We keep getting asked by pig and poultry farms for somewhere to keep ground or pelleted feed beside the house, so I want our own feed bin: roof on top, hopper underneath, standing on legs, with a ladder to the lid. It should hold 6 t at 640 kg/m³, and the feed has to run out by itself and stay dry. The concrete pads are 3.2 m square and the feet have to sit on them. The usual 16 in auger boot bolts on below: 406 mm opening, twelve 5/16 in bolts on a 470 mm circle, and 850 mm clear under its face. Trucks swing their augers over at 6 m, so nothing may stand higher, even with the lid open. The spout needs a 480 mm opening.

The truck driver works the lid from the ground, alone, with no more than 200 N, and everything he grips should be between 0.8 and 2 m up. The lid has to swing clear, stay where he leaves it and not blow open. Any step of the ladder must bear 1,000 N. The bin will stand empty in 40 m/s gusts.

Plan on 1,000 a year at a works cost under $1,800. We're a sheet-metal shop: the forming line takes strip up to 1 m wide, and we have no rolls that curve sheet that wide. Dealers carry the bin on a 4.2 m truck bed, and two people put it up with hand tools and a farm loader that lifts 700 kg.

The designer's answer:

**What the feed and the wind ask**

Six tonnes at 640 kg/m³ is 9.4 m³. I size the structure for the bin filled to the roof. As laid out below that is 11.5 m³, or 7.4 t. With 560 kg of steel, the pad carries 78 kN. The empty bin shows the wind about 8 m². At 40 m/s (1 kPa) and a drag factor of 0.8 that is 6.3 kN, acting about 2.8 m up.

**One ring of wall, 2.74 m across**

The 1 m forming line sets the height of a wall ring. Corrugating takes up width, so a strip gives at most 13 waves of 67.7 mm. A 2.44 m bin with one such ring holds 8.8 m³, or 5.6 t, which is too little. A second ring would mend that, but it adds three sheets and a round seam, against the cost aim. A 3.05 m bin brings its feet within 40 mm of the pad's edge, whichever way it is turned. At 2.743 m, one ring of 12 waves is enough and the feet measure 2.88 m across.

I corrugate the wall because a plain 1 mm sheet has almost no stiffness against going oval. Waves 12.7 mm deep raise its bending stiffness round the ring from t³/12 = 0.08 to about t·d²/8 = 20 mm³. Hoop stress is small: 3.5 kPa × 1.37 m over 1 mm is 5 MPa. Corrugated sheet is soft vertically, so the legs run almost the full height of the wall and are bolted to it at the crests.

**Slopes that let feed run**

A 45° hopper would be 0.85 m lower, but ground feed tends to hang on it. I take 60° and spend the height. The roof is at 40°, to cover the heap under a central spout. The outlet's face is then 976 mm above the pad, the hopper's bolt row 3,018 mm and the lid's rim 4,854 mm.

**Hanging the hopper and standing the bin**

The hopper's pressed rim nests in a crest of the wall on 108 bolts: 72 kN / 108 = 670 N each. Six legs take 13 kN each. Six suit three like wall sheets, two legs to a sheet. Twelve bolts join each leg to the wall, 1.1 kN apiece if shared evenly, or 136 MPa in bearing on the 1 mm sheet.

The leg is a 3 mm ribbed channel, 190 × 58 mm. Its I is about 400,000 mm⁴, so over the 2.95 m below the wall it buckles at π²EI/L² = 96 kN. Crossed braces in each bay stop sway, and six more centre the outlet. The wind tips the empty bin with 18 kNm against 7 kNm of dead weight. The other 11 kNm pulls about 2.2 kN on each of the two far anchors, so each foot has a hole for a 1/2 in anchor.

**Opening a lid 4.8 m up**

A cord is cheap, but it only pulls, so shutting and locking would need springs and a release. A rigid linkage pushes and pulls. The driver pulls a tube down about 340 mm. A triangular crank at the eave turns 78° and draws a second tube down the roof, which swings the hinge link through 95°.

The hinge has two axes. In the link's first 4° the lid stays on its rim and slides 146 × sin 4° = 10 mm, which draws its toe out of a keeper opposite. Then stop bushes lift the lid. So the wind lock needs no handle of its own.

To hold the tube, a pin in a row of holes would work only in steps. Instead, two levers with 25.9 mm holes grip the 24 mm tube when a spring cocks each of them by 15°. One stops it rising, the other falling. Squeezing them together frees it.

**A ladder over the eave**

Thirteen steps go up the side and five up the roof, at a pitch of 271 mm. Each is a 2 mm channel, 40 × 32 mm, with raised holes for grip. At 1,000 N in mid-span it sees about 120 MPa. The roof rails span 1,462 mm between their bolts and clear the roof. With the climber's whole weight on one rail, 766 N square to the slope gives 94 MPa. The lowest roof step lies only 66 mm up from the rails' lower bolts, which keeps the pitch across the eave; at 150 mm, that step would be 349 mm. The handrails' ends clear the third roof step by 14.5 mm.

**Steel and processes at 1,000 a year**

The sheet parts are galvanised DX51D, bolted. Welding would burn off the zinc and make a load too big for the truck. DX51D has no guaranteed yield, so I keep the bending stress in steps and rails under 140 MPa.

- Wall sheets (3,000 a year) are corrugated on the line, then curved, joggled and pierced in a press, as we have no curving rolls. One profile runs all along.
- Roof and hopper panels (9,000 of each) are blanked and pressed. They need open shapes without undercuts and straight creases.
- Collars and lid are spun from discs. At 1,000 a year that avoids deep-drawing dies, and it asks for round shapes.
- Legs are roll-formed to one section. Braces, rails and brackets are cut and folded, one thickness each.
- Tubes are sawn or bent, drilled, hot-dip galvanised and powder-coated. The main tube and handrails are S355, the other tubes S235.

Bolts are all 5/16-18 in four lengths, with one hexagon size, so one spanner size does. Bolts through the shell have sealing washers. Nuts, cotter pins, the soft grip and butyl rope for the laps are also bought.

**Putting it up**

1. Bolt up the hopper panels, seam angles and outlet collars.
2. Close the wall sheets round the hopper's rim.
3. Add legs, feet and braces.
4. Bolt up the roof with the lid collar, set it on and bolt the eave.
5. Fit the ladder and handrails, then hinge, lid, crank, lock and tubes.

The bin is built lying on its side. The loader stands it up last, and it is anchored.

**Check against the brief**

- 6 t: met. It holds 7.4 t to the roof, and 6.9 t if the feed heaps at only 30°.
- Feed runs out, rain stays out: to be tested. The skirt, roof lip and drip edge lap like shingles. The bin is not airtight and has no vent.
- Pad: met, 2.88 m over the feet on 3.2 m.
- Boot: met, 406.4 mm and twelve holes on 470 mm. Clear height is 971 mm under the bolt heads, for the 850 mm asked.
- 6 m height: met, 5.04 m shut and about 5.37 m at the top of the lid's swing.
- Spout: met, 550 mm for 480 mm.
- Lid force: to be tested. I estimate 145 N with friction.
- Grips: met, 0.95 to 1.77 m, within 0.8 to 2 m.
- Lid clear, holding and locked: clear by about 80 mm even with all play taken up. Grip on a wet tube and the lock in wind are to be tested.
- 1,000 N on any step: to be proof-loaded. Steps and rails stay under 140 MPa, but the coil's certificate must show that yield.
- 40 m/s: to be tested, as anchor pull-out depends on the pad.
- 700 kg: met, about 560 kg.
- Two people with hand tools: not shown; a trial build must tell.
- 4.2 m bed: met; the longest piece is the 3,708 mm leg.
- $1,800: not costed. Steel, bought parts and shop hours must be priced before release. The single wall ring, coated coil without welding, and one bolt thread serve it.

Weak spots:

- The lid opens to 91°, and with the worst play to just under 90°.
- Past about 30° it opens by its own weight, so a hand must stay on the handle. A free fall would bend the hinge slightly. This stays open: a damper on the crank has to be worked out.
- The lock bolts' heads pass the collar by as little as about 1 mm. That is still to be worked out with the tolerance of the spun parts; if they can touch, the collar's neck must be drawn in further.
- The roof steps' low start adds 84 mm to the reach from the top one to the lid. The lid's edge is then about 0.31 m in and 0.31 m up, within arm's length.
- I estimate that the handrails spring back from only about 300 N sideways. A handrail should bear 890 N (200 lbf), so this need is missed. Heavier tubes and rail extensions have to be worked out, and a way to hold the ladder's head sideways: if the two 3 mm top brackets share 890 N over their 170 mm reach, each bends with at least 38 Nm, and its 70 mm of plate at the wall bears 15 Nm at 140 MPa. A pull must then prove the whole.

Open points:

- The model that follows still lacks the stronger handrails and rail extensions, the sideways hold for the ladder's head, and the lid's damper.
- The lock bolts' clearance at the collar is still to be worked out with the tolerance of the spun parts.
- These points hold up its release.

design.py (build123d, millimetres) builds the pieces and their assembly, and ends with product, the parts list, where each made piece names the folder of its shop programs. Part 1 of 2:

FILE: design.py
"""9 ft hopper-bottom feed bin with ladder and push-tube lid opener, bolted up from galvanised sheet."""
from collections import Counter, namedtuple
from itertools import groupby
from math import acos, asin, atan, cos, degrees, dist, radians, sin, tan

from build123d import *
from build123d.topology.shape_core import SkipClean

# Pieces are drawn with z up from the pad and x outward from the bin's axis, unless they say otherwise.


def sind(a): return sin(radians(a))
def cosd(a): return cos(radians(a))
def tand(a): return tan(radians(a))


# Gauges; the inside radius of a bend is one thickness, unless it is named
SHELL_T, HOPPER_T, LIGHT_T, HEAVY_T, FOOT_T = 1, 1.5, 2, 3, 4

# Fasteners, 5/16-18 UNC, grade 5. Butyl rope is squeezed in every lap of the shell; it is not drawn
BOLT_D, THREAD_PITCH, HEX_AF, HEAD_H, WASHER_D, WASHER_T, SEAL_T = 7.94, 1.411, 12.7, 5.2, 17.3, 1.2, 3
NUT_H, LOCKNUT_H = 7.2, 8.7
HOLE_D, PIVOT_D, PLAY = 9, 8.5, 0.5
BOLT_LENGTHS = {"Bin bolt": 19.05, "Short bolt": 19.05, "Middle bolt": 38.1, "Long bolt": 44.45, "Pinch bolt": 63.5}

# Wall: standard 2-2/3 x 1/2 in corrugation, 32 in of cover
WALL_R, WAVE, WAVE_DEPTH, WAVES = 1371.5, 67.7, 12.7, 12
WALL_Z, DRIP, WALL_BAND = 2950, 18, 14  # lowest crest; straight bands below and above the waves
WALL_LAP, JOGGLE = 1.5, 0.4  # degrees
WALL_ANGLES = (60, 180, 300)
ROW_BOLTS, EAVE_PITCH = 108, 10  # round the hopper's rim; degrees from one eave bolt to the next
ROW_PITCH = 360 / ROW_BOLTS
CREST_R, VALLEY_R = WALL_R + (WAVE_DEPTH + SHELL_T) / 2, WALL_R - (WAVE_DEPTH + SHELL_T) / 2
WAVE_R = (WAVE**2 / 4 + WAVE_DEPTH**2) / (4 * WAVE_DEPTH)
FLANK = degrees(asin(WAVE / 4 / WAVE_R))
CREST_Z = [WALL_Z + k * WAVE for k in range(WAVES + 1)]

# Roof
PANELS, ROOF_SLOPE = 9, 40
HALF_PANEL = 180 / PANELS
ROOF_ANGLES = range(350, 0, -40)
EAVE_Z, EAVE_BEND, LIP = CREST_Z[-1] + 18, 5, 32
ROOF_LAP, ROOF_TOP_R = 34, 297
CRIMPS, CRIMP_R, CRIMP_H = 9, 10, 2.5  # pitches from bolt to bolt; the crimps take up the lip's surplus metal
CRIMP_ANGLES = [k * EAVE_PITCH / CRIMPS - HALF_PANEL for k in range(2, 4 * CRIMPS - 1) if k % CRIMPS]  # none at the bolts or in the laps
RIB_H, RIB_TOP, RIB_SLOPE, RIB_BEND = 10, 22, 35, 5
RIB_FROM, RIB_TO, RIB_BOLTS = 478, 1758, 7  # along the slope from the apex
# Each panel's cone lies a little off centre, so that one edge laps over its neighbour; the bolts draw the thin lip onto the wall
ROOF_SHIFT = SHELL_T / 2 / sind(HALF_PANEL) / sind(ROOF_SLOPE)
EAVE_R = CREST_R + ROOF_SHIFT * sind(HALF_PANEL + 2)
ROOF_APEX = EAVE_Z + EAVE_R * tand(ROOF_SLOPE)
ROOF = Pos(Z=ROOF_APEX) * Rot(Y=ROOF_SLOPE)  # x down the slope, z out of it

# Hopper: its rim lies on the flank of the wall's lowest wave and nests in the crest above. Creased in even facets
HOPPER_SLOPE, FACETS, CREASE_R = 60, 6, 60
HOPPER_FROM, HOPPER_LAP, SEAM_EDGE, LAP_GAP = 450, 36, 18, 4  # along the slope from the apex
ROW_Z, RIM_H, RIM_JOGGLE = CREST_Z[1], 14, 0.7  # the rim's height above its bolts, and degrees of joggle
LAP_TURN = degrees(SEAM_EDGE / CREST_R)  # one bolt of the row stands in the middle of each lap
HOPPER_SEAMS = range(350, 0, -40)
HOPPER_ANGLES = [a - HALF_PANEL + LAP_TURN for a in HOPPER_SEAMS]
FACET = 2 * HALF_PANEL / FACETS
KNEE_R = VALLEY_R + (WAVE_R + SHELL_T / 2) * (1 - sind(HOPPER_SLOPE))  # the creases touch the wall here
KNEE_Z = ROW_Z - WAVE / 2 + (WAVE_R + SHELL_T / 2) * cosd(HOPPER_SLOPE)
HOPPER_APEX = KNEE_Z - KNEE_R * cosd(FACET / 2) * tand(HOPPER_SLOPE)
SEAM_FROM, SEAM_TO, SEAM_BOLTS = 660, 2610, 11
SEAM_ANGLE_FROM, SEAM_ANGLE_TO, SEAM_ANGLE_W, SEAM_ANGLE_H = 545, 2640, 34, 38
FAN = degrees(atan(cosd(HOPPER_SLOPE) * tand(FACET / 2)))  # half a facet in the flat
HOPPER = Pos(Z=HOPPER_APEX) * Rot(Z=-90) * Rot(X=HOPPER_SLOPE)  # y up the slope, z toward the feed
FACET_PLACES = [Rot(Z=HALF_PANEL - (k + 0.5) * FACET) * HOPPER for k in range(FACETS)]
SEAM = FACET_PLACES[0] * Rot(Z=FAN)

# Outlet: a 16 in boot or slide valve, sold apart, bolts up under the flange on an 18-1/2 in circle
OUTLET_D, BOOT_CIRCLE, BOOT_BOLTS, SPUN_BEND = 406.4, 470, 12, 4
CONE_TOP_R, LOWER_CONE_R, CONE_BOLT_AT = 266, 256, (5, 492)  # beside the lap; along the slope from the apex
FLANGE_R, FLANGE_Z, FLANGE_BOLT_R = 285, 978, 270

# Legs and braces
LEG_ANGLES = range(30, 360, 60)
LEG_L, LEG_W, LEG_DEPTH, LEG_WEB, LEG_MOUTH, LEG_LIP, LEG_BEND = 3708, 190, 58, 56, 114, 28, 5
LEG_FACE, FLAT_Y, LEG_COPE = CREST_R + LEG_DEPTH, 76, 5  # the leg's end is coped over the foot's bends
SPARE_Z = (1215, 2445)
FOOT_W, FOOT_BACK, FOOT_TAB, FOOT_H, FOOT_BOLT_Z, ANCHOR_AT, ANCHOR_D = 200, 35, 52, 58, 34, 40, 16
BRACE_W, BRACE_FLANGE, BRACE_LOW, BRACE_HIGH, BRACE_KNEE, BRACE_END = 34, 28, 922, 1903, 20, 15
CHORD_X, CHORD_Y = CREST_R * cosd(30) + BRACE_KNEE * sind(30), CREST_R * sind(30) - BRACE_KNEE * cosd(30)
STRUT_W, STRUT_H, STRUT_BOLT_Z = 30, 32, FLANGE_Z + 23

# Lid, collar and hinge
COLLAR_R, FILL_D, COLLAR_FLANGE_R, COLLAR_BOLT_R = 292, 550, 334, 315
COLLAR_NECK, COLLAR_SHOULDER = 11, 60  # drawn in under the lid's skirt, so that the lid can slide and its lock bolts' heads pass the rim
COLLAR_LIFT = 1.65 * SHELL_T  # the flange lies on the laps
LID_Z, LID_FLAT_R, LID_R, LID_SHOULDER, LID_H, LID_BEND = 4855, 294, 314, 22, 66, 10
# Double hinge: the link's first LID_SLIDE degrees draw the lid across the rim and out of its lock; then the link lifts it
HINGE, HINGE_W, LID_OPEN, LID_SLIDE = (312, 4728), 194, 95, 4
HINGE_BOLT_Z, HINGE_WING = (4716, 4748), 12
LINK_FOOT, LINK_L, LINK_LEAN = (348, 4797), 74, 15
CHANNEL_FROM, CHANNEL_TO, CHANNEL_H = 62, 290, 36
CHANNEL_BOLT_X, CHANNEL_BOLT_Y, PLATE_BOLT_X, PLATE_BOLT_Z, UPPER_ROD_X = (120, 190), 60, 224, LID_Z + 19, 275
ROD_D, ROD_HEAD_D, ROD_HEAD_H, COTTER_D, COTTER_HOLE = 8, 13, 3, 2.6, 3
ROD_GRIP = HINGE_W + 2 * HEAVY_T
COTTER_AT, ROD_L = ROD_GRIP + 2.5, ROD_GRIP + 9
LOCK_W, LOCK_H, LOCK_BOLT_Y, LOCK_BOLT_Z = 50, 40, 13, LID_Z - 43
TOE_Z, TOE_R, TOE_LEAD = LID_Z - 74, 333, 15
KEEPER_W, KEEPER_R, KEEPER_Z, KEEPER_BOLT_Z = 80, 326, 4753, (4712, 4734)

# Opener: places are (radius, height) in the plane of its leg
OPENER = Rot(Z=330)
LID_PIN, CRANK_PIN, ROOF_PIN, PULL_PIN = (165, 5028), (1408, 3748), (1327, 4120), (1537, 4020)
CRANK_EDGE, PLATE_FROM, PLATE_LEAN, SPACER_D, BUSH_L = 14, 70, 40, 12, LIGHT_T + 2 * PLAY
TUBE_D, TUBE_WALL, MAIN_D, MAIN_WALL, TUBE_END = 19, 1.5, 24, 2, 14
TUBE_X, TUBE_FOOT, TUBE_JOINT, SLEEVE = PULL_PIN[0], 760, 3215, 90
FORK_Y = TUBE_D / 2 + PLAY
CLEVIS_Y = FORK_Y + HEAVY_T + PLAY
HANDLE_Z, HANDLE_L, HANDLE_W, HANDLE_ROOT = 1748, 185, 32, 64
GRIP_L, GRIP_T, GRIP_STRETCH, BARB_AT, BARB_H = 150, 2, 0.4, 60, 0.6

# Pinch lock: two like levers, cocked apart by one spring; the upper stops the tube rising, the lower stops it falling
PINCH_Z, PINCH_BOLT_Z, PINCH_NOSE, GUIDE_PLAY = 1008, 976, 1562, 1
PINCH_SIDES = [Pos(Z=PINCH_Z) * Rot(X=a) for a in (0, 180)]  # frame and lever are drawn with z from the bracket's middle
FRAME_W, FRAME_BACK, FRAME_BOLT_X, FRAME_KICK = 50, 1445, 1468, 25
LEVER_L, LEVER_COCK, LEVER_GAP, LEVER_FLOAT = 175, 15, 20, 4
KNUCKLE_R = PIVOT_D / 2
LEVER_PIN = (1489, LEVER_GAP / 2 + FOOT_T + KNUCKLE_R)  # level with the near rim of the cocked lever's eye
LEVER = Pos(LEVER_PIN[0], 0, LEVER_PIN[1]) * Rot(Y=-LEVER_COCK)
SPRING_X, SPRING_D, SPRING_WIRE, SPRING_COILS, SPRING_FREE = 1513, 12.7, 1.4, 8, 41
SPRING_SEAT = LEVER_PIN[1] - (KNUCKLE_R + FOOT_T) / cosd(LEVER_COCK) + (SPRING_X - LEVER_PIN[0]) * tand(LEVER_COCK)
SPRING_L = 2 * SPRING_SEAT - SPRING_D * tand(LEVER_COCK)

# Ladder: rails and steps are drawn about the line of the steps' bolts
LADDER_ANGLE = 240
LADDER = Rot(Z=LADDER_ANGLE)
LADDER_X, LADDER_W, RAIL_FRONT, RAIL_BACK, RAIL_FLANGE = 1562, 454, 22, -28, 22
RAIL_OUT, RAIL_IN = LADDER_W / 2, LADDER_W / 2 - LIGHT_T
RAIL_Z, RAIL_L, EXTENSION_L, EXTENSION_FLANGE, CHANNEL_Z = 215, 2743, 813, 32, 3070
SPLICE_Z = RAIL_Z + RAIL_L
STEP_PITCH, STEP_H, STEP_TOP = 271, 32, 19
TREAD_HOLES, TREAD_PITCH, TREAD_D, TREAD_H = 11, 36, 10, 2  # raised holes grip the boot and drain the tread
STEP_Z = [347 + k * STEP_PITCH for k in range(13)]
ROOF_STEP_Z = [k * STEP_PITCH - 84 for k in range(5)]  # the first is one pitch from the last side step
SIDE_RUN, ROOF_RUN = Pos(X=LADDER_X), Pos(1386, 0, 3900) * Rot(Y=ROOF_SLOPE - 90) * Rot(Z=180)
ROOF_RAIL_FROM, ROOF_RAIL_TO, RAIL_END = -150, 1312, 18  # run on a little, to stand over the lid collar's bolts
STANDOFF_Z, STANDOFF_H, BRACKET_H, BRACKET_BOLTS, BRACKET_ANGLE, TOP_BRACKET_ANGLE = 727, 45, 52, 14, 10, 10.7
TOP_BRACKET_BOLTS = [(LADDER_X - 16, z) for z in (3672, 3728)]
BRACKET_Z = (STANDOFF_Z, ROW_Z)
BRIDGE_H, BRIDGE_ANGLE, BRIDGE_FOOT, STANDOFF_ARC = 46, 30, 32, 61.5
HANDRAIL_D, HANDRAIL_WALL = 25, 3
HANDRAIL_X, HANDRAIL_Y, HANDRAIL_BOLT_Z = LADDER_X + RAIL_FRONT - LIGHT_T - HANDRAIL_D / 2, RAIL_IN - HANDRAIL_D / 2, (3650, 3750)
HANDRAIL_BEND, HANDRAIL_FALL, HANDRAIL_AT = 130, 14, (-11, 515)  # ends just above the third roof step

# ---------------------------------------------------------------- bolts: where the head seats, z out of the head
Bolt = namedtuple("Bolt", "at grip kind")


def bolt(head, nut, kind="Short bolt"):
    return Bolt(Plane(head, z_dir=Vector(head) - nut).location, dist(head, nut), kind)


def reverse(b, more=0):
    """The bolt put in from its nut's side, through more metal."""
    return Bolt(b.at * Pos(Z=-b.grip) * Rot(X=180), b.grip + more, b.kind)


def placed(places, bolts):
    return [b._replace(at=p * b.at) for p in places for b in bolts]


def turns(angles, frame=Location()):
    return [frame * Rot(Z=a) for a in angles]


def radial(angles, heights, head, nut, kind="Bin bolt"):
    return placed(turns(angles), [bolt((head, 0, z), (nut, 0, z), kind) for z in heights])


def across(spots, head, nut, kind="Short bolt", sides=(1, -1)):
    """Bolts along y at spots (x, z)."""
    return [bolt((x, s * head, z), (x, s * nut, z), kind) for s in sides for x, z in spots]


def hollow(r):
    """How far a washer's rim stands off the bottom of a hollow face."""
    return r - (r**2 - WASHER_D**2 / 4) ** 0.5 + 0.03


def xz(place, x, z):
    p = (place * Pos(x, 0, z)).position
    return p.X, p.Z


def lip_gap(a):
    return EAVE_R + ROOF_SHIFT * sind(a) - CREST_R


def row_bolt(a):
    """A bolt through the wall and the hopper's rim, at angle a."""
    rim = HOPPER_T * (1 + (a in HOPPER_SEAMS))
    inside = CREST_R - SHELL_T - rim - hollow(WAVE_R - SHELL_T / 2 - rim)
    if a in ROW_SHARED:
        return radial([a], [ROW_Z], inside, CREST_R + HEAVY_T)[0]
    return radial([a], [ROW_Z], CREST_R + SHELL_T * (a in WALL_SEAMS), inside)[0]


# A bin bolt's washer always seals on the skin: where a leg or bracket lies outside, the head is inside
IN_CREST = CREST_R - SHELL_T - hollow(WAVE_R - SHELL_T / 2)
ROW_SHARED, WALL_SEAMS = [*LEG_ANGLES, LADDER_ANGLE - BRACKET_ANGLE, LADDER_ANGLE + BRACKET_ANGLE], range(0, 360, 120)
HOPPER_ROW = [row_bolt(a) for k in range(ROW_BOLTS) if (a := round(k * ROW_PITCH, 6)) not in ROW_SHARED]
COLUMN_Z = [z for z in CREST_Z[:-1] if z != ROW_Z]
WALL_SEAM = radial([60], COLUMN_Z, CREST_R + SHELL_T, IN_CREST)
EAVE_ROW = [b for a in range(20, -20, -EAVE_PITCH) for b in radial([a], CREST_Z[-1:], CREST_R + lip_gap(a) + SHELL_T, IN_CREST)]
RIB_ROW = placed([Rot(Z=HALF_PANEL) * ROOF], [bolt((s, 0, RIB_H + 1.5 * SHELL_T), (s, 0, RIB_H - SHELL_T / 2), "Bin bolt")
                 for s in (RIB_FROM + 20 + k * (RIB_TO - RIB_FROM - 40) / (RIB_BOLTS - 1) for k in range(RIB_BOLTS))])
COLLAR_S = COLLAR_BOLT_R / cosd(ROOF_SLOPE)
COLLAR_ROW = [b for a, under in ((0, 0), (HALF_PANEL, -SHELL_T / 2)) for b in
              placed([Rot(Z=a) * ROOF], [bolt((COLLAR_S, 0, COLLAR_LIFT + LIGHT_T), (COLLAR_S, 0, under - 0.1), "Bin bolt")])]
SEAM_ROW = placed([SEAM], [bolt((SEAM_EDGE, s, 2 * HOPPER_T), (SEAM_EDGE, s, -LIGHT_T), "Bin bolt")
                           for s in range(SEAM_FROM, SEAM_TO + 1, (SEAM_TO - SEAM_FROM) // (SEAM_BOLTS - 1))])
CONE_GAP = CONE_TOP_R * (1 / cosd(FACET / 2) - 1)  # the round collar lies on the creases
CONE_ROW = placed(FACET_PLACES[1::3],
                  [bolt((*CONE_BOLT_AT, HOPPER_T), (*CONE_BOLT_AT, -CONE_GAP * sind(HOPPER_SLOPE) - 2 * LIGHT_T), "Bin bolt")])
LEG_BOLTS = radial([0], COLUMN_Z, IN_CREST, CREST_R + HEAVY_T)
FOOT_BOLTS = radial([0], [FOOT_BOLT_Z], CREST_R - FOOT_T, CREST_R + HEAVY_T, "Short bolt") + [
    bolt((LEG_FACE + FOOT_T, y, FOOT_BOLT_Z), (LEG_FACE - HEAVY_T, y, FOOT_BOLT_Z)) for y in (FLAT_Y, -FLAT_Y)]
BRACE_BOLTS = radial([0], [BRACE_LOW, BRACE_HIGH], CREST_R - 2 * LIGHT_T, CREST_R + HEAVY_T, "Short bolt")
CROSS_BOLT = radial([0], [(BRACE_LOW + BRACE_HIGH) / 2], CHORD_X, CHORD_X - 2 * LIGHT_T, "Short bolt")
STRUT_BOLT = radial([0], [STRUT_BOLT_Z], CREST_R - LIGHT_T, CREST_R + HEAVY_T, "Short bolt")
FLANGE_BOLT = [bolt((FLANGE_BOLT_R, 0, FLANGE_Z - LIGHT_T), (FLANGE_BOLT_R, 0, FLANGE_Z + LIGHT_T))]
BOOT_HOLES = placed(turns((k + 0.5) * 360 / BOOT_BOLTS for k in range(BOOT_BOLTS)), [bolt((BOOT_CIRCLE / 2, 0, FLANGE_Z - LIGHT_T), (BOOT_CIRCLE / 2, 0, FLANGE_Z))])

STANDOFF_BOLTS = radial([30, -30], [STANDOFF_Z], CREST_R - FOOT_T - hollow(CREST_R), CREST_R + HEAVY_T, "Short bolt")
LOW_FOOT_BOLTS = radial([BRACKET_ANGLE, -BRACKET_ANGLE], [STANDOFF_Z], CREST_R + HEAVY_T, CREST_R - FOOT_T - hollow(CREST_R), "Short bolt")
TOP_FOOT_BOLTS = radial([TOP_BRACKET_ANGLE, -TOP_BRACKET_ANGLE], CREST_Z[-2:-1], IN_CREST, CREST_R + HEAVY_T)
PLUGS = radial([TOP_BRACKET_ANGLE, -TOP_BRACKET_ANGLE], CREST_Z[-2:-1], CREST_R, IN_CREST)  # shut the bracket holes at the two seams without a ladder
STEP_BOLTS = across([(0, 0)], RAIL_OUT, RAIL_IN - LIGHT_T)
SIDE_STEPS, ROOF_STEPS = [SIDE_RUN * Pos(Z=z) for z in STEP_Z], [ROOF_RUN * Pos(Z=z) for z in ROOF_STEP_Z]
SPLICE_BOLTS = (across([(LADDER_X, SPLICE_Z - d) for d in (16, 46)], RAIL_OUT + HEAVY_T, RAIL_IN)
                + across([(LADDER_X, ROW_Z + s * BRACKET_BOLTS) for s in (1, -1)], RAIL_OUT + HEAVY_T, RAIL_IN - HEAVY_T))
LOW_RAIL_BOLTS = across([(LADDER_X, STANDOFF_Z + s * BRACKET_BOLTS) for s in (1, -1)], RAIL_OUT, RAIL_IN - HEAVY_T)
HANDRAIL_END = xz(ROOF_RUN, *HANDRAIL_AT)
# The upright is bolted fore and aft: its holes lie where a sideways pull hardly stresses the tube
HANDRAIL_BOLTS = [bolt((LADDER_X + RAIL_FRONT, y, z), (HANDRAIL_X - HANDRAIL_D / 2, y, z), "Middle bolt") for y in (HANDRAIL_Y, -HANDRAIL_Y) for z in HANDRAIL_BOLT_Z]
HANDRAIL_END_BOLTS = across([HANDRAIL_END], RAIL_IN - HANDRAIL_D, RAIL_OUT, "Middle bolt")
TOP_RAIL_BOLTS = across(TOP_BRACKET_BOLTS, RAIL_OUT + HEAVY_T, RAIL_IN)
ROOF_RAIL_FOOT, ROOF_RAIL_HEAD = xz(ROOF_RUN, 0, ROOF_RAIL_FROM), xz(ROOF_RUN, 0, ROOF_RAIL_TO)
ROOF_RAIL_BOLTS = across([ROOF_RAIL_FOOT, ROOF_RAIL_HEAD], RAIL_OUT + HEAVY_T, RAIL_IN)
BRIDGE_FEET = [Rot(Z=a) * ROOF * Pos(COLLAR_S, 0, COLLAR_LIFT + LIGHT_T) for a in (BRIDGE_ANGLE, -BRIDGE_ANGLE)]
BRIDGE_BOLTS = [reverse(b._replace(at=at), HEAVY_T) for at, b in zip(BRIDGE_FEET, COLLAR_ROW)]  # two of the lid collar's own

IN_COLLAR = COLLAR_R - LIGHT_T - hollow(COLLAR_R - LIGHT_T)
HINGE_BOLTS = radial([HINGE_WING, -HINGE_WING], HINGE_BOLT_Z, IN_COLLAR, COLLAR_R + HEAVY_T)
KEEPER_BOLTS = radial([180], KEEPER_BOLT_Z, IN_COLLAR, COLLAR_R + HEAVY_T)
CHANNEL_BOLTS = [bolt((x, y, LID_Z - SHELL_T), (x, y, LID_Z + LIGHT_T), "Bin bolt") for x in CHANNEL_BOLT_X for y in (CHANNEL_BOLT_Y, -CHANNEL_BOLT_Y)]
CHANNEL_Y = HINGE_W / 2 - PLAY
PLATE_Y = HINGE_W / 2 - BUSH_L - LIGHT_T
PLATE_BOLTS = across([(PLATE_BOLT_X, PLATE_BOLT_Z)], ROD_GRIP / 2, PLATE_Y)  # clamp the top plates to the link, through the stop bushes
RODS = across([HINGE, (UPPER_ROD_X, PLATE_BOLT_Z)], -ROD_GRIP / 2, ROD_GRIP / 2, "Hinge rod", [1])
IN_SKIRT = ((LID_R - SHELL_T)**2 - (LOCK_BOLT_Y + HEX_AF / 2 / cosd(30))**2) ** 0.5
LOCK_BOLTS = [bolt((-IN_SKIRT, y, LOCK_BOLT_Z), (-LID_R - LIGHT_T, y, LOCK_BOLT_Z)) for y in (LOCK_BOLT_Y, -LOCK_BOLT_Y)]


def through(spots, half, kind):
    """Bolts through pivots and tubes are only snugged; their locknuts keep them so."""
    return across(spots, -half, half, kind, [1])


LID_PIVOT = through([LID_PIN], FORK_Y + LIGHT_T, "Middle bolt")
CRANK_PIVOTS = through([ROOF_PIN, PULL_PIN], FORK_Y + HEAVY_T, "Middle bolt")
EAVE_PIVOT = through([CRANK_PIN], CLEVIS_Y + HEAVY_T, "Long bolt")
CLEVIS_BOLTS = radial([0], CREST_Z[-2:], IN_CREST, CREST_R + 2 * HEAVY_T)
SLEEVE_BOLTS = through([(TUBE_X, TUBE_JOINT - d) for d in (20, SLEEVE - 20)], MAIN_D / 2, "Middle bolt")

HANDLE_BOLTS = across([(TUBE_X, HANDLE_Z + d) for d in (18, -18)], MAIN_D / 2 + FOOT_T, -MAIN_D / 2, "Middle bolt", [1])
PINCH_BOLTS = [bolt((LEG_FACE + HEAVY_T, y, PINCH_BOLT_Z), (LEG_FACE - HEAVY_T, y, PINCH_BOLT_Z)) for y in (FLAT_Y, -FLAT_Y)]
FRAME_BOLT = [bolt((FRAME_BOLT_X, 0, 1.5 * HEAVY_T), (FRAME_BOLT_X, 0, -1.5 * HEAVY_T))]
LEVER_PIVOT = through([LEVER_PIN], FRAME_W / 2, "Pinch bolt")

# ---------------------------------------------------------------- sheet-metal features
def section(points, t, r=None):
    """Sheet t thick on the left of a line through points, bent to the inside radius r."""
    points = [Vector(p) for p in points]
    ways = [(b - a).normalized() for a, b in zip(points, points[1:])]
    with BuildSketch() as sketch:
        with BuildLine():
            starts, ends = [], []
            for lift in (0, t):
                left = [Vector(0, 0, lift).cross(w) for w in ways]
                starts.append(at := points[0] + left[0])
                for corner, u, v, m, n in zip(points[1:], ways, ways[1:], left, left[1:]):
                    setback = ((r or t) + t * (u.cross(v).Z > 0)) * (v - u).length / (v + u).length
                    Line(at, corner - u * setback + m)
                    TangentArc(corner - u * setback + m, at := corner + v * setback + n, tangent=u)
                ends.append(Line(at, points[-1] + left[-1]) @ 1)
            Line(starts)
            Line(ends)
        make_face()
    return sketch.face()


def strip(plane, points, t, lo, hi, r=None):
    """A folded section, from lo to hi along the plane's normal."""
    extrude(plane.offset(lo) * section(points, t, r), hi - lo, dir=plane.z_dir)


def plate(plane, corners, t, mode=Mode.ADD):
    """A flat with corners (x, y) or (x, y, radius)."""
    with BuildSketch(plane) as sketch:
        Polygon([c[:2] for c in corners], align=None)
        for c in corners:
            if len(c) == 3:
                fillet(sketch.vertices().sort_by_distance(c[:2])[0], c[2])
    extrude(sketch.sketch, t, dir=plane.z_dir, mode=mode)


def fold(plane, a, b, angle, t, r=None):
    """Bends the edge a-b of a flat, which lies on its right; gives the flange's plane, with x along the edge from a."""
    start, end = plane.from_local_coords(a), plane.from_local_coords(b)
    edge = Plane(start, end - start, plane.z_dir)
    axis = Axis(start + plane.z_dir * ((r or t) + t if angle > 0 else -(r or t)), (end - start) * angle)
    with BuildSketch(Plane(start, edge.x_dir, -edge.y_dir)) as sketch:
        Rectangle(dist(a, b), t, align=Align.MIN)
    revolve(sketch.sketch, axis, abs(angle))
    return Plane(axis.position + (start - axis.position).rotate(axis, abs(angle)), edge.x_dir, plane.z_dir.rotate(axis, abs(angle)))


def spin(points, t, r=SPUN_BEND):
    revolve(Plane.XZ * section(points, t, r), Axis.Z)


def drill(bolts, d=HOLE_D):
    with Locations([b.at * Pos(Z=-b.grip / 2) for b in bolts]):
        Hole(d / 2, max(b.grip for b in bolts) / 2 + 4)


def side(y, t):
    """The plane of a flat that stands from y to y + t, drawn in x and z."""
    return Plane.XZ.offset(-y - t)


# ---------------------------------------------------------------- shell
def wave(lo, hi, over=0):
    """The wall's section between two offsets from its middle line."""
    with BuildSketch() as sketch:
        with BuildLine():
            ends = []
            for off in (lo, hi):
                for k in range(2 * WAVES + 1):
                    out = (-1) ** k
                    start, end = -FLANK * (k > 0), FLANK * (k < 2 * WAVES)
                    CenterArc((WALL_R + out * (WAVE_DEPTH / 2 - WAVE_R), WALL_Z + k * WAVE / 2), WAVE_R + out * off, 180 * (k % 2) + start, end - start)
                ends.append(WALL_R + WAVE_DEPTH / 2 + off)
            for z, band in ((CREST_Z[0], -DRIP - over), (CREST_Z[-1], WALL_BAND + over)):
                Polyline((ends[0], z), (ends[0], z + band), (ends[1], z + band), (ends[1], z))
        make_face()
    return Plane.XZ * sketch.face()


def joggled(plain, raised, start, lift, land, end):
    """A section turned about the bin's axis from start to end, which steps over to the raised section between lift and land."""
    joggle = Solid.make_loft([Rot(Z=lift) * plain.outer_wire(), Rot(Z=land) * raised.outer_wire()], ruled=True)
    first, last = (Solid.revolve(Rot(Z=min(ends)) * face, max(ends) - min(ends), Axis.Z) for face, *ends in ((plain, start, lift), (raised, land, end)))
    return first.fuse(joggle, last, glue=True)


def wall_form(lo, hi, over=0):
    """A third of the ring; its last end is joggled out, to lap over the next sheet."""
    end, step = 60 + WALL_LAP / 2 + degrees(over / WALL_R), 60 - WALL_LAP / 2 - 0.1
    return joggled(wave(lo, hi, over), wave(lo + SHELL_T, hi + SHELL_T, over), -end, step - JOGGLE, step, end)


WALL_HOLES = (placed(turns([0, -120]), WALL_SEAM) + placed(turns([30, -30]), LEG_BOLTS) + placed(turns([60]), PLUGS[1:]) + placed(turns([-60]), PLUGS[:1])
              + radial(range(-60, 61, EAVE_PITCH), CREST_Z[-1:], CREST_R, IN_CREST)
              + radial([k * ROW_PITCH - 60 for k in range(ROW_BOLTS // 3 + 1)], [ROW_Z], CREST_R, IN_CREST))


def make_wall_sheet():
    with BuildPart() as part, SkipClean():
        add(wall_form(-SHELL_T / 2, SHELL_T / 2))
        drill(WALL_HOLES)
    return part.part


def roof_form(level, over=0, ribs=True):
    """All that lies under the surface level above a roof panel's underside."""
    top, foot, depth = ROOF_TOP_R / cosd(ROOF_SLOPE) - over, EAVE_Z - LIP - over, 40 + over
    corner = (EAVE_R + level, EAVE_Z + level * tand(45 - ROOF_SLOPE / 2))
    with BuildPart() as part:
        with BuildSketch(Plane.XZ, mode=Mode.PRIVATE) as profile:
            Polygon(xz(ROOF, top, level), xz(ROOF, top, -depth), (EAVE_R - 2 * depth, foot), (corner[0], foot), corner, align=None)
            fillet(profile.vertices().sort_by_distance(corner)[0], EAVE_BEND + level)
        span = HALF_PANEL + 8 + over / 10
        revolve(Pos(Y=ROOF_SHIFT) * Rot(Z=-span) * profile.sketch, Axis((0, ROOF_SHIFT, 0), (0, 0, 1)), 2 * span)
        for s in (1, -1) * ribs:
            plane, lift, sunk = Plane(Rot(Z=s * HALF_PANEL) * ROOF), level + s * SHELL_T / 2, 4
            with BuildPart(mode=Mode.PRIVATE) as rib:
                with BuildSketch(plane.offset(lift - sunk)), Locations(((RIB_FROM + RIB_TO) / 2, 0)):
                    SlotCenterToCenter(RIB_TO - RIB_FROM, RIB_TOP + 2 * lift * tand(RIB_SLOPE / 2) + 2 * (RIB_H + sunk) / tand(RIB_SLOPE))
                extrude(amount=RIB_H + sunk, taper=90 - RIB_SLOPE)
                fillet(rib.faces().sort_by(Axis(plane.origin, plane.z_dir))[-1].edges(), RIB_BEND + lift)
            add(rib.part)
            fillet(part.edges(Select.NEW), RIB_BEND - lift)
        if ribs:
            high = LIP - EAVE_BEND
            root = Pos(CREST_R - CRIMP_R, 0, EAVE_Z - EAVE_BEND) * Rot(Y=-degrees(atan(CRIMP_H / high))) * Rot(X=180)
            with Locations([Rot(Z=a) * Pos(X=lip_gap(a) - 0.1) * root for a in CRIMP_ANGLES]):
                Cylinder(CRIMP_R + level, high + over + CRIMP_H, align=(Align.CENTER, Align.CENTER, Align.MIN))
            split(bisect_by=Plane.XY.offset(foot))
    return part.part


ROOF_HOLES = RIB_ROW + COLLAR_ROW + EAVE_ROW + placed(turns([-2 * HALF_PANEL]), RIB_ROW + COLLAR_ROW[1:] + EAVE_ROW[:1])


def make_roof_panel():
    with BuildPart() as part:
        add(roof_form(SHELL_T))
        add(roof_form(0, 5), mode=Mode.SUBTRACT)
        for s in (1, -1):
            edge = Plane(Rot(Z=s * HALF_PANEL) * ROOF * Pos(Y=s * ROOF_LAP))
            split(bisect_by=Plane(edge.origin, z_dir=edge.x_dir.cross(Plane(ROOF).z_dir) * s))
        drill(ROOF_HOLES)
    return part.part


def rim(level, over):
    """The section of all that lies inside the surface level above the outside of the hopper's rim."""
    with BuildSketch() as sketch:
        with BuildLine():
            arc = CenterArc((CREST_R - SHELL_T / 2 - WAVE_R, ROW_Z), WAVE_R - SHELL_T / 2 - level, -FLANK, 2 * FLANK)
            foot, head, back = arc @ 0 - arc % 0 * WAVE, arc @ 1 + arc % 1 * (RIM_H + 2 * over), WALL_R - 2 * WAVE - over
            Polyline(arc @ 1, head, (back, head.Y), (back, foot.Y), foot, arc @ 0)
        make_face()
    return Plane.XZ * sketch.face()


def hopper_form(level, over=0):
    """All that lies inside the surface level above a hopper panel's outside; one edge is joggled in, to lap inside the next panel."""
    low, high, span = HOPPER_APEX + HOPPER_FROM * sind(HOPPER_SLOPE) - over, ROW_Z - (WAVE_R - level) * cosd(HOPPER_SLOPE), HALF_PANEL + FACET
    with BuildPart() as part, SkipClean():
        with BuildSketch(Plane.XY.offset(low)):
            Rectangle(2 * WALL_R, WALL_R, align=(Align.MIN, Align.CENTER))
        extrude(amount=high - low)
        for k in range(-1, FACETS + 2):
            split(bisect_by=Plane(Rot(Z=-k * FACET) * FACET_PLACES[0]).offset(level + HOPPER_T * (k >= FACETS)))
        creases = [e for e in part.edges() if e.length > WALL_R and e.center().X > HOPPER_FROM and abs((e % 0).Z) > 0.5]
        fillet(creases, CREASE_R - level)
        add(joggled(rim(level, over), rim(level + HOPPER_T, over), span, RIM_JOGGLE - HALF_PANEL, 0.05 - HALF_PANEL, -span))
        for s, lap in ((1, -LAP_GAP), (-1, HOPPER_LAP)):
            edge = Plane(Rot(Z=s * HALF_PANEL) * HOPPER * Pos(X=-s * (lap + over)))
            split(bisect_by=Plane(edge.origin, z_dir=edge.y_dir.cross(Plane(HOPPER).z_dir) * s))
        split(bisect_by=Plane.XY.offset(ROW_Z + RIM_H + over), keep=Keep.BOTTOM)
    return part.part


RIM_HOLES = radial([HALF_PANEL - LAP_TURN - k * ROW_PITCH for k in range(ROW_BOLTS // PANELS + 1)], [ROW_Z], CREST_R, IN_CREST)
HOPPER_HOLES = CONE_ROW + placed(turns([0, -2 * HALF_PANEL]), SEAM_ROW) + [b._replace(at=b.at * Rot(Z=90)) for b in RIM_HOLES]


def make_hopper_panel():
    outside, inside = hopper_form(0), hopper_form(HOPPER_T, 5)
    with BuildPart() as part, SkipClean():
        add(outside)
        add(inside, mode=Mode.SUBTRACT)
        drill(HOPPER_HOLES)
    return part.part


def make_seam_angle():
    with BuildPart() as part:
        strip(Plane(SEAM * Rot(X=90)), [(SEAM_ANGLE_W, 0), (1, 0), (1, -SEAM_ANGLE_H)], LIGHT_T, -SEAM_ANGLE_TO, -SEAM_ANGLE_FROM)
        drill(SEAM_ROW)
    return part.part


def cone(r, layer=0):
    """The inside of an outlet collar at radius r; the second layer nests outside the first."""
    return r, HOPPER_APEX + (r - CONE_GAP) * tand(HOPPER_SLOPE) - layer * LIGHT_T / cosd(HOPPER_SLOPE)


LOWER_TOP_Z, RIM_Z = cone(LOWER_CONE_R, 1)[1], LID_Z - SHELL_T - LIGHT_T
OUTLET = cone(OUTLET_D / 2 + 3)
UPPER_COLLAR = [cone(CONE_TOP_R), OUTLET, (OUTLET_D / 2, OUTLET[1])]
LOWER_COLLAR = [cone(LOWER_CONE_R + SPUN_BEND, 1), (LOWER_CONE_R - (LOWER_TOP_Z - FLANGE_Z + LIGHT_T) / tand(HOPPER_SLOPE), FLANGE_Z - LIGHT_T), (FLANGE_R, FLANGE_Z - LIGHT_T)]
LID_COLLAR = [(FILL_D / 2, RIM_Z), (COLLAR_R - LIGHT_T - COLLAR_NECK, RIM_Z), (COLLAR_R - LIGHT_T, RIM_Z - COLLAR_SHOULDER),
              *[(r, ROOF_APEX + COLLAR_LIFT / cosd(ROOF_SLOPE) - r * tand(ROOF_SLOPE)) for r in (COLLAR_R - LIGHT_T, COLLAR_FLANGE_R)]]
LID = [(0, LID_Z - SHELL_T), (LID_FLAT_R, LID_Z - SHELL_T), (LID_R - SHELL_T, LID_Z - LID_SHOULDER), (LID_R - SHELL_T, LID_Z - LID_H)]
CONE_HOLES, BRACE_HOLES = placed(turns(HOPPER_ANGLES), CONE_ROW), placed(turns(LEG_ANGLES), FLANGE_BOLT)
LID_COLLAR_HOLES = placed(turns(ROOF_ANGLES), COLLAR_ROW) + placed([OPENER], HINGE_BOLTS + KEEPER_BOLTS)


def make_upper_collar():  # rounds the facets off to the 16 in opening
    with BuildPart() as part, SkipClean():
        spin(UPPER_COLLAR, LIGHT_T)
        drill(CONE_HOLES)
    return part.part


def make_lower_collar():  # nests on the upper collar's cone and shares its bolts; its flange takes the braces and the boot
    with BuildPart() as part, SkipClean():
        spin(LOWER_COLLAR, LIGHT_T)
        split(bisect_by=Plane.XY.offset(LOWER_TOP_Z), keep=Keep.BOTTOM)
        drill(CONE_HOLES + BOOT_HOLES + BRACE_HOLES)
    return part.part


# ---------------------------------------------------------------- legs and braces
LEG = [(CREST_R, LEG_WEB / 2), (LEG_FACE - HEAVY_T, LEG_MOUTH / 2 + 2), (LEG_FACE - HEAVY_T, LEG_W / 2 - HEAVY_T), (LEG_FACE - LEG_LIP, LEG_W / 2 - HEAVY_T)]


def make_leg():  # every leg has the holes for the pinch bracket
    web, flat, corner, lip = map(Vector, LEG)
    slant, clear = (flat - web).normalized() * (LEG_BEND + HEAVY_T), LEG_BEND + HEAVY_T
    with BuildPart() as part:
        strip(Plane.XY, LEG[::-1] + [(x, -y) for x, y in LEG], HEAVY_T, FOOT_T + LEG_COPE, FOOT_T + LEG_L, LEG_BEND)
        for toe in ([flat - slant, web + slant], [lip, corner - (clear, 0)]):  # the slanted walls and the lips stand on the foot's plate
            strip(Plane.XY, toe, HEAVY_T, FOOT_T, FOOT_T + LEG_COPE)
            strip(Plane.XY, [(p.X, -p.Y) for p in toe[::-1]], HEAVY_T, FOOT_T, FOOT_T + LEG_COPE)
        drill(LEG_BOLTS + FOOT_BOLTS + BRACE_BOLTS + STRUT_BOLT + PINCH_BOLTS + radial([0], [STANDOFF_Z, ROW_Z, *SPARE_Z], CREST_R, CREST_R + HEAVY_T)
              + placed([Pos(Z=CREST_Z[-2] - PINCH_BOLT_Z)], PINCH_BOLTS))
    return part.part


def make_foot():  # its bolts only locate the leg and hold it down
    t, w, tab = FOOT_T, FOOT_W / 2, FOOT_W / 2 - FOOT_TAB
    back, root, front, high = CREST_R - FOOT_BACK, CREST_R + t, LEG_FACE - t, FOOT_H - 2 * t
    half = [(root, tab), (root + t, tab), (root + t, tab + 2 * t), (back, tab + 2 * t, 5), (back, w, 8), (front, w),
            (front, tab), (front - t, tab), (front - t, tab - t), (LEG_FACE + t, tab - t, 5)]
    with BuildPart() as part:
        plate(Plane.XY, half + [(c[0], -c[1], *c[2:]) for c in half[::-1]], t)
        plate(fold(Plane.XY, (root, -tab), (root, tab), 90, t), [(0, 0), (2 * tab, 0), (2 * tab - 22, high, 6), (22, high, 6)], t)
        for y, outer, inner in ((w, 0, 14), (-tab, 14, 0)):
            plate(fold(Plane.XY, (front, y), (front, y - FOOT_TAB), 90, t), [(0, 0), (FOOT_TAB, 0), (FOOT_TAB - inner, high, 6), (outer, high, 6)], t)
        drill(FOOT_BOLTS)
        with Locations((CREST_R + ANCHOR_AT, 0)):
            Hole(ANCHOR_D / 2)  # for a 1/2 in anchor
    return part.part


def brace(layer, way):
    """An angle across a bay; its web runs on into two tabs, bent to lie on the legs."""
    t = LIGHT_T
    rise = -way * (BRACE_HIGH - BRACE_LOW) / 2 / (CHORD_Y + BRACE_KNEE)
    c, h, tab = CHORD_Y - (layer + 2) * t * tand(15), BRACE_W / 2 / cos(atan(rise)), BRACE_KNEE + BRACE_END
    web = Plane((CHORD_X - layer * t, 0, (BRACE_LOW + BRACE_HIGH) / 2), (0, -1, 0), (-1, 0, 0))
    with BuildPart() as part:
        plate(web, [(-c, -c * rise - h), (c, c * rise - h), (c, c * rise + h), (-c, -c * rise + h)], t)
        for s in (1, -1):
            end = fold(web, (s * c, s * (c * rise + h)), (s * c, s * (c * rise - h)), 30, t)
            plate(end, [(0, 0), (2 * h, 0), (2 * h - rise * tab, tab, 5), (-rise * tab, tab, 5)], t)
        a, b = [(x, x * rise + h) for x in (50 - c, c - 50)]
        plate(fold(web, a, b, -way * 90, t), [(0, 0), (dist(a, b), 0), (dist(a, b), BRACE_FLANGE, 5), (0, BRACE_FLANGE, 5)], t)
        drill(CROSS_BOLT + placed(turns([30, -30]), BRACE_BOLTS))
    return part.part


def make_front_brace():
    return brace(0, 1)


def make_rear_brace():
    return brace(1, -1)


def make_collar_brace():
    t, w, start = LIGHT_T, STRUT_W / 2, FLANGE_BOLT_R - 16
    with BuildPart() as part:
        strip(Plane.XZ, [(start, FLANGE_Z), (CREST_R, FLANGE_Z), (CREST_R, STRUT_BOLT_Z + 15)], t, -w, w)
        strip(Plane.YZ, [(0, FLANGE_Z), (w + 2 * t, FLANGE_Z), (w + 2 * t, FLANGE_Z + STRUT_H)], t, start, CREST_R - 25)
        drill(STRUT_BOLT + FLANGE_BOLT)
    return part.part


# ---------------------------------------------------------------- lid
def make_lid_collar():
    with BuildPart() as part, SkipClean():
        spin(LID_COLLAR, LIGHT_T)
        drill(LID_COLLAR_HOLES)
    return part.part


def make_lid():  # lies on the collar's rim, weatherproof but not airtight; its skirt sheds the rain
    with BuildPart() as part, SkipClean():
        spin(LID, SHELL_T, LID_BEND)
        drill(CHANNEL_BOLTS + LOCK_BOLTS)
    return part.part

def make_lower_hinge():
    t, y, low, high = HEAVY_T, HINGE_W / 2 - PLAY, HINGE_BOLT_Z[0] - 15, HINGE_BOLT_Z[1] + 15
    corner = (COLLAR_R - y * sind(HINGE_WING)) / cosd(HINGE_WING)
    x, z = xz(Pos(HINGE[0], 0, HINGE[1]) * Rot(Y=LID_OPEN), LINK_FOOT[0] - HINGE[0], LINK_FOOT[1] - HINGE[1])  # the open link lands here
    ear = corner + 15
    with BuildPart() as part:
        strip(Plane.XY, [(ear, y), (corner, y), (COLLAR_R / cosd(HINGE_WING), 0), (corner, -y), (ear, -y)], t, low, high)
        for at in (y - t, -y):
            plate(side(at, t), [(ear, high), (ear, low), (x - 15, z - 28, 10), (x + 12, z - 28, 6), (x + 12, z, 4), (x - 12, z, 4), (HINGE[0] + 15, high, 12)], t)
        drill(HINGE_BOLTS)
        drill(RODS[:1], PIVOT_D)
    return part.part

def make_hinge_link():
    t, y, leg = HEAVY_T, ROD_GRIP / 2, 12
    web = Pos(LINK_FOOT[0], 0, LINK_FOOT[1]) * Rot(Y=-LINK_LEAN)
    (x, z), tip, top, throat = HINGE, PLATE_BOLT_X - 15, PLATE_BOLT_Z + 15, LID_R - 7
    with BuildPart() as part:
        strip(Plane(web), [(-leg, -y), (0, -y), (0, y), (-leg, y)], t, 0, LINK_L)
        for at in (y - t, -y):
            plate(side(at, t), [xz(web, -leg, 0), xz(web, -leg, LINK_L), (CHANNEL_TO, top, 15), (tip, top, 8), (tip, LID_Z + 4, 8), (CHANNEL_TO - 5, LID_Z + 4, 10),
                                (throat, LID_Z - LID_SHOULDER, 10), (throat, LID_Z - LID_H - 10), (x - 16, z - 15, 12), (x + 18, z - 15, 12)], t)
        drill(PLATE_BOLTS)
        drill(RODS, PIVOT_D)
        with Locations([web * Pos(0, s * 35, LINK_L / 2) * Rot(Y=90) for s in (1, -1)]):
            Box(7, 7, 4 * t, mode=Mode.SUBTRACT)  # spare, for a cord kit
    return part.part


def make_upper_hinge():
    y, travel = CHANNEL_Y, (UPPER_ROD_X - PLATE_BOLT_X) * sind(LID_SLIDE)
    with BuildPart() as part:
        strip(Plane.YZ, [(-y, LID_Z + CHANNEL_H), (-y, LID_Z), (y, LID_Z), (y, LID_Z + CHANNEL_H)], LIGHT_T, CHANNEL_FROM, CHANNEL_TO)
        with BuildSketch(Plane.XZ), Locations((PLATE_BOLT_X, PLATE_BOLT_Z + (travel - PLAY) / 2)):  # the bushes rise in these slots, then lift the lid
            SlotOverall(SPACER_D + travel + PLAY, SPACER_D + 2 * PLAY, rotation=90)
        extrude(amount=y, both=True, mode=Mode.SUBTRACT)
        drill(CHANNEL_BOLTS)
        drill(RODS[1:], PIVOT_D)
    return part.part


def make_hinge_rod():  # z as for a bolt
    with BuildPart() as part:
        Cylinder(ROD_D / 2, ROD_L, align=(Align.CENTER, Align.CENTER, Align.MAX))
        Cylinder(ROD_HEAD_D / 2, ROD_HEAD_H, align=(Align.CENTER, Align.CENTER, Align.MIN))
        with Locations(Pos(Z=-COTTER_AT) * Rot(Y=90)):
            Hole(COTTER_HOLE / 2)
    return part.part


def make_lock_bracket():  # its sloped toe slides into the keeper's window and holds the shut lid down; its top takes a cord kit
    knee = (-LID_R, TOE_Z - LIGHT_T / cosd(TOE_LEAD) + (KEEPER_R - LID_R) * tand(TOE_LEAD) - PLAY)
    toe = (-TOE_R, knee[1] - (TOE_R - LID_R) * tand(TOE_LEAD))
    with BuildPart() as part:
        strip(Plane.XZ, [toe, knee, (-LID_R, LID_Z + LOCK_H), (35 - LID_R, LID_Z + LOCK_H)], LIGHT_T, -LOCK_W / 2, LOCK_W / 2)
        drill(LOCK_BOLTS + [bolt((20 - LID_R, 0, LID_Z + LOCK_H), (20 - LID_R, 0, LID_Z + LOCK_H + LIGHT_T))])
    return part.part


def make_keeper():  # the lock bracket on the collar
    t, window = HEAVY_T, 12
    with BuildPart() as part:
        strip(Plane.XZ, [(-COLLAR_R, KEEPER_BOLT_Z[0] - 12), (-COLLAR_R, KEEPER_Z), (-KEEPER_R, KEEPER_Z), (-KEEPER_R, TOE_Z + window)], t, -KEEPER_W / 2, KEEPER_W / 2)
        with BuildSketch(Plane.YZ.offset(-KEEPER_R)), Locations((0, TOE_Z - window / 2)):
            RectangleRounded(LOCK_W + 4 * t, window, t)
        extrude(amount=-t, mode=Mode.SUBTRACT)
        drill(KEEPER_BOLTS)
    return part.part


# ---------------------------------------------------------------- opener
def make_right_top_plate():
    t, x0, x1, knee = LIGHT_T, PLATE_FROM, PLATE_BOLT_X + 18, LID_Z + CHANNEL_H + 6
    slant = (PLATE_Y - FORK_Y - 3 * t * (1 - cosd(PLATE_LEAN))) / sind(PLATE_LEAN)
    eye = LID_PIN[1] + 16 - knee - slant * cosd(PLATE_LEAN) - 3 * t * sind(PLATE_LEAN)
    a, b = (LID_PIN[0] - x0 - 16, slant), (LID_PIN[0] - x0 + 16, slant)
    with BuildPart() as part:
        foot = side(PLATE_Y, t)
        plate(foot, [(x0, LID_Z + 5, 5), (CHANNEL_TO, LID_Z + 5, 8), (CHANNEL_TO, PLATE_BOLT_Z + 15, 8), (x1, PLATE_BOLT_Z + 15, 3), (x1, knee), (x0, knee)], t)
        slope = fold(foot, (x0, knee), (x1, knee), PLATE_LEAN, t)
        plate(slope, [(0, 0), (x1 - x0, 0), b, a], t)
        plate(fold(slope, a, b, -PLATE_LEAN, t), [(0, 0), (32, 0), (32, eye, 14), (0, eye, 14)], t)
        drill(PLATE_BOLTS[:1])
        drill(RODS[1:], PIVOT_D)
        drill(LID_PIVOT, PIVOT_D)
    return part.part


def make_left_top_plate():
    return mirror(make_right_top_plate(), Plane.XZ)


def make_pivot_plate():
    with BuildPart() as part:
        with BuildSketch(side(0, HEAVY_T)):
            Polygon(CRANK_PIN, PULL_PIN, ROOF_PIN, align=None)
            offset(amount=CRANK_EDGE)
        extrude(amount=HEAVY_T)
        drill(CRANK_PIVOTS + EAVE_PIVOT, PIVOT_D)
    return part.part


def make_pivot_bracket():  # shares two bolts with leg and eave
    t, x, y, low, high = HEAVY_T, CREST_R + HEAVY_T, CLEVIS_Y + HEAVY_T, CREST_Z[-2] - 15, CREST_Z[-1] + 14
    with BuildPart() as part:
        strip(Plane.XY, [(x + 18, y), (x, y), (x, -y), (x + 18, -y)], t, low, high)
        for at in (y - t, -y):
            plate(side(at, t), [(x + 18, high), (x + 18, low), (CRANK_PIN[0] + 15, CRANK_PIN[1] - 18, 12), (CRANK_PIN[0] + 15, high, 12)], t)
        drill(CLEVIS_BOLTS)
        drill(EAVE_PIVOT, PIVOT_D)
    return part.part


def tube(d, wall, z0, z1, bolts, x=TUBE_X):
    """Both ends stay open, to drain."""
    with BuildPart() as part:
        with BuildSketch(Plane.XY.offset(z0)), Locations((x, 0)):
            Circle(d / 2)
            Circle(d / 2 - wall, mode=Mode.SUBTRACT)
        extrude(amount=z1 - z0)
        drill(bolts, PIVOT_D)
    return part.part


ROOF_TUBE_L = dist(ROOF_PIN, LID_PIN)
ROOF_TUBE = Pos(ROOF_PIN[0], 0, ROOF_PIN[1]) * Rot(Y=degrees(asin((LID_PIN[0] - ROOF_PIN[0]) / ROOF_TUBE_L)))
ROOF_TUBE_EYES = through([(0, 0), (0, ROOF_TUBE_L)], FORK_Y, "Middle bolt")


def make_roof_tube():  # along z from its lower eye
    return tube(TUBE_D, TUBE_WALL, -TUBE_END, ROOF_TUBE_L + TUBE_END, ROOF_TUBE_EYES, 0)


def make_extension_tube():
    return tube(TUBE_D, TUBE_WALL, TUBE_JOINT - SLEEVE, PULL_PIN[1] + TUBE_END, CRANK_PIVOTS[1:] + SLEEVE_BOLTS)


def make_main_tube():
    return tube(MAIN_D, MAIN_WALL, TUBE_FOOT, TUBE_JOINT, SLEEVE_BOLTS + HANDLE_BOLTS)


def spacer(length):
    with BuildPart() as part:
        Cylinder(SPACER_D / 2, length)
        Hole(SPACER_D / 2 - TUBE_WALL)
    return part.part


def make_pivot_spacer():  # along z
    return spacer(2 * FORK_Y)


def make_stop_bush():  # along z
    return spacer(BUSH_L)


def make_handle():
    w = HANDLE_W / 2
    half = [(-14, HANDLE_ROOT / 2, 10), (14, HANDLE_ROOT / 2, 10), (28, w, 8), (BARB_AT, w), (BARB_AT, w + BARB_H), (BARB_AT + 8, w), (HANDLE_L, w)]
    with BuildPart() as part:
        plate(Plane(Pos(TUBE_X, MAIN_D / 2 + FOOT_T, HANDLE_Z) * Rot(X=90)), half + [(c[0], -c[1], *c[2:]) for c in half[::-1]], FOOT_T)
        drill(HANDLE_BOLTS)
    return part.part


def make_grip():
    with BuildPart() as part:
        with Locations((TUBE_X + HANDLE_L - GRIP_L / 2, (MAIN_D + FOOT_T) / 2, HANDLE_Z)):
            with Locations((GRIP_T / 2, 0, 0)):
                Box(GRIP_L + GRIP_T, FOOT_T + 2 * GRIP_T, HANDLE_W + 2 * GRIP_T)
            fillet(part.edges().filter_by(Axis.X), GRIP_T)
            Box(GRIP_L, FOOT_T - GRIP_STRETCH, HANDLE_W - GRIP_STRETCH, mode=Mode.SUBTRACT)
    return part.part


def guides(play, z=0):
    """The main tube slides here, and leans as the crank swings out; the spring sits in the hole behind it."""
    with Locations((TUBE_X, 0, z)):
        Hole((MAIN_D + play) / 2, 2 * HEAVY_T)
    with Locations((SPRING_X, 0, z)):
        Hole(SPRING_D / 2 + PLAY, 2 * HEAVY_T)


def make_pinch_bracket():
    t, w, root = HEAVY_T, LEG_W / 2, LEG_FACE + 2 * HEAVY_T
    with BuildPart() as part:
        top, drop = Plane.XY.offset(PINCH_Z - t / 2), PINCH_Z - PINCH_BOLT_Z + 10
        plate(top, [(root, w), (root, -w), (root + 14, -w, 8), (PINCH_NOSE, -FRAME_W / 2, 8), (PINCH_NOSE, FRAME_W / 2, 8), (root + 14, w, 8)], t)
        plate(fold(top, (root, -w), (root, w), -90, t), [(0, 0), (2 * w, 0), (2 * w, drop, 6), (0, drop, 6)], t)
        guides(GUIDE_PLAY, PINCH_Z)
        drill(PINCH_BOLTS + placed(PINCH_SIDES[:1], FRAME_BOLT))
    return part.part


def make_pinch_frame():  # its tip is kicked up, and stops the squeezed lever square to the tube
    t, y, (x, z) = HEAVY_T, FRAME_W / 2, LEVER_PIN
    w, root, front = y - 2 * t, 4 * t, x + 14
    tip = (LEVER_GAP / 2 - 2.5 * t + t * cosd(FRAME_KICK)) / sind(FRAME_KICK)
    with BuildPart() as part:
        strip(Plane.YZ, [(-y, root), (-y, t / 2), (y, t / 2), (y, root)], t, FRAME_BACK, front)
        web = Plane.XY.offset(t / 2)
        plate(web, [(front, w), (front, -w), (PINCH_NOSE, -w), (PINCH_NOSE, w)], t)
        plate(fold(web, (PINCH_NOSE, w), (PINCH_NOSE, -w), FRAME_KICK, t), [(0, 0), (2 * w, 0), (2 * w, tip, 3), (0, tip, 3)], t)
        for at in (y - t, -y):
            plate(side(at, t), [(FRAME_BACK, root), (front, root), (front, z + 13, 11), (x - 14, z + 13, 11), (FRAME_BACK, root + 6, 4)], t)
        guides(2 * GUIDE_PLAY)
        drill(FRAME_BOLT)
        with BuildSketch(Plane.XZ), Locations(LEVER_PIN):  # the pin floats in slots, so that the lever's eye centres on the leaning tube
            SlotCenterToCenter(LEVER_FLOAT, PIVOT_D)
        extrude(amount=y, both=True, mode=Mode.SUBTRACT)
    return part.part


def make_pinch_lever():  # about its pin, lying level
    t, w = FOOT_T, FRAME_W / 2 - HEAVY_T - PLAY
    half = [(0, w), (19, w), (19, FRAME_W / 2 + 1, 2), (95, FRAME_W / 2 + 1, 20), (125, HANDLE_W / 2, 20), (LEVER_L, HANDLE_W / 2, 12)]
    flat = Plane.XY.offset(-KNUCKLE_R - t)
    eye = (TUBE_X - LEVER_PIN[0] - (KNUCKLE_R + t / 2) * sind(LEVER_COCK)) / cosd(LEVER_COCK)
    with BuildPart() as part:
        plate(flat, half + [(c[0], -c[1], *c[2:]) for c in half[::-1]], t)
        fold(flat, (0, -w), (0, w), 270, t, KNUCKLE_R)
        with BuildSketch(flat), Locations((eye, 0)):  # the spring cocks it until both rims bite the tube
            Circle((MAIN_D / cosd(LEVER_COCK) + t * tand(LEVER_COCK)) / 2)
        extrude(amount=t, mode=Mode.SUBTRACT)
    return part.part


def make_spring():
    with BuildPart() as part:
        Cylinder(SPRING_D / 2, SPRING_L, align=(Align.CENTER, Align.CENTER, Align.MIN))
        Hole(SPRING_D / 2 - SPRING_WIRE)
    return part.part

# ---------------------------------------------------------------- ladder
def rail(run, z0, z1, flange=RAIL_FLANGE):
    strip(Plane(run), [(RAIL_FRONT, RAIL_OUT - flange), (RAIL_FRONT, RAIL_OUT), (RAIL_BACK, RAIL_OUT)], LIGHT_T, z0, z1)
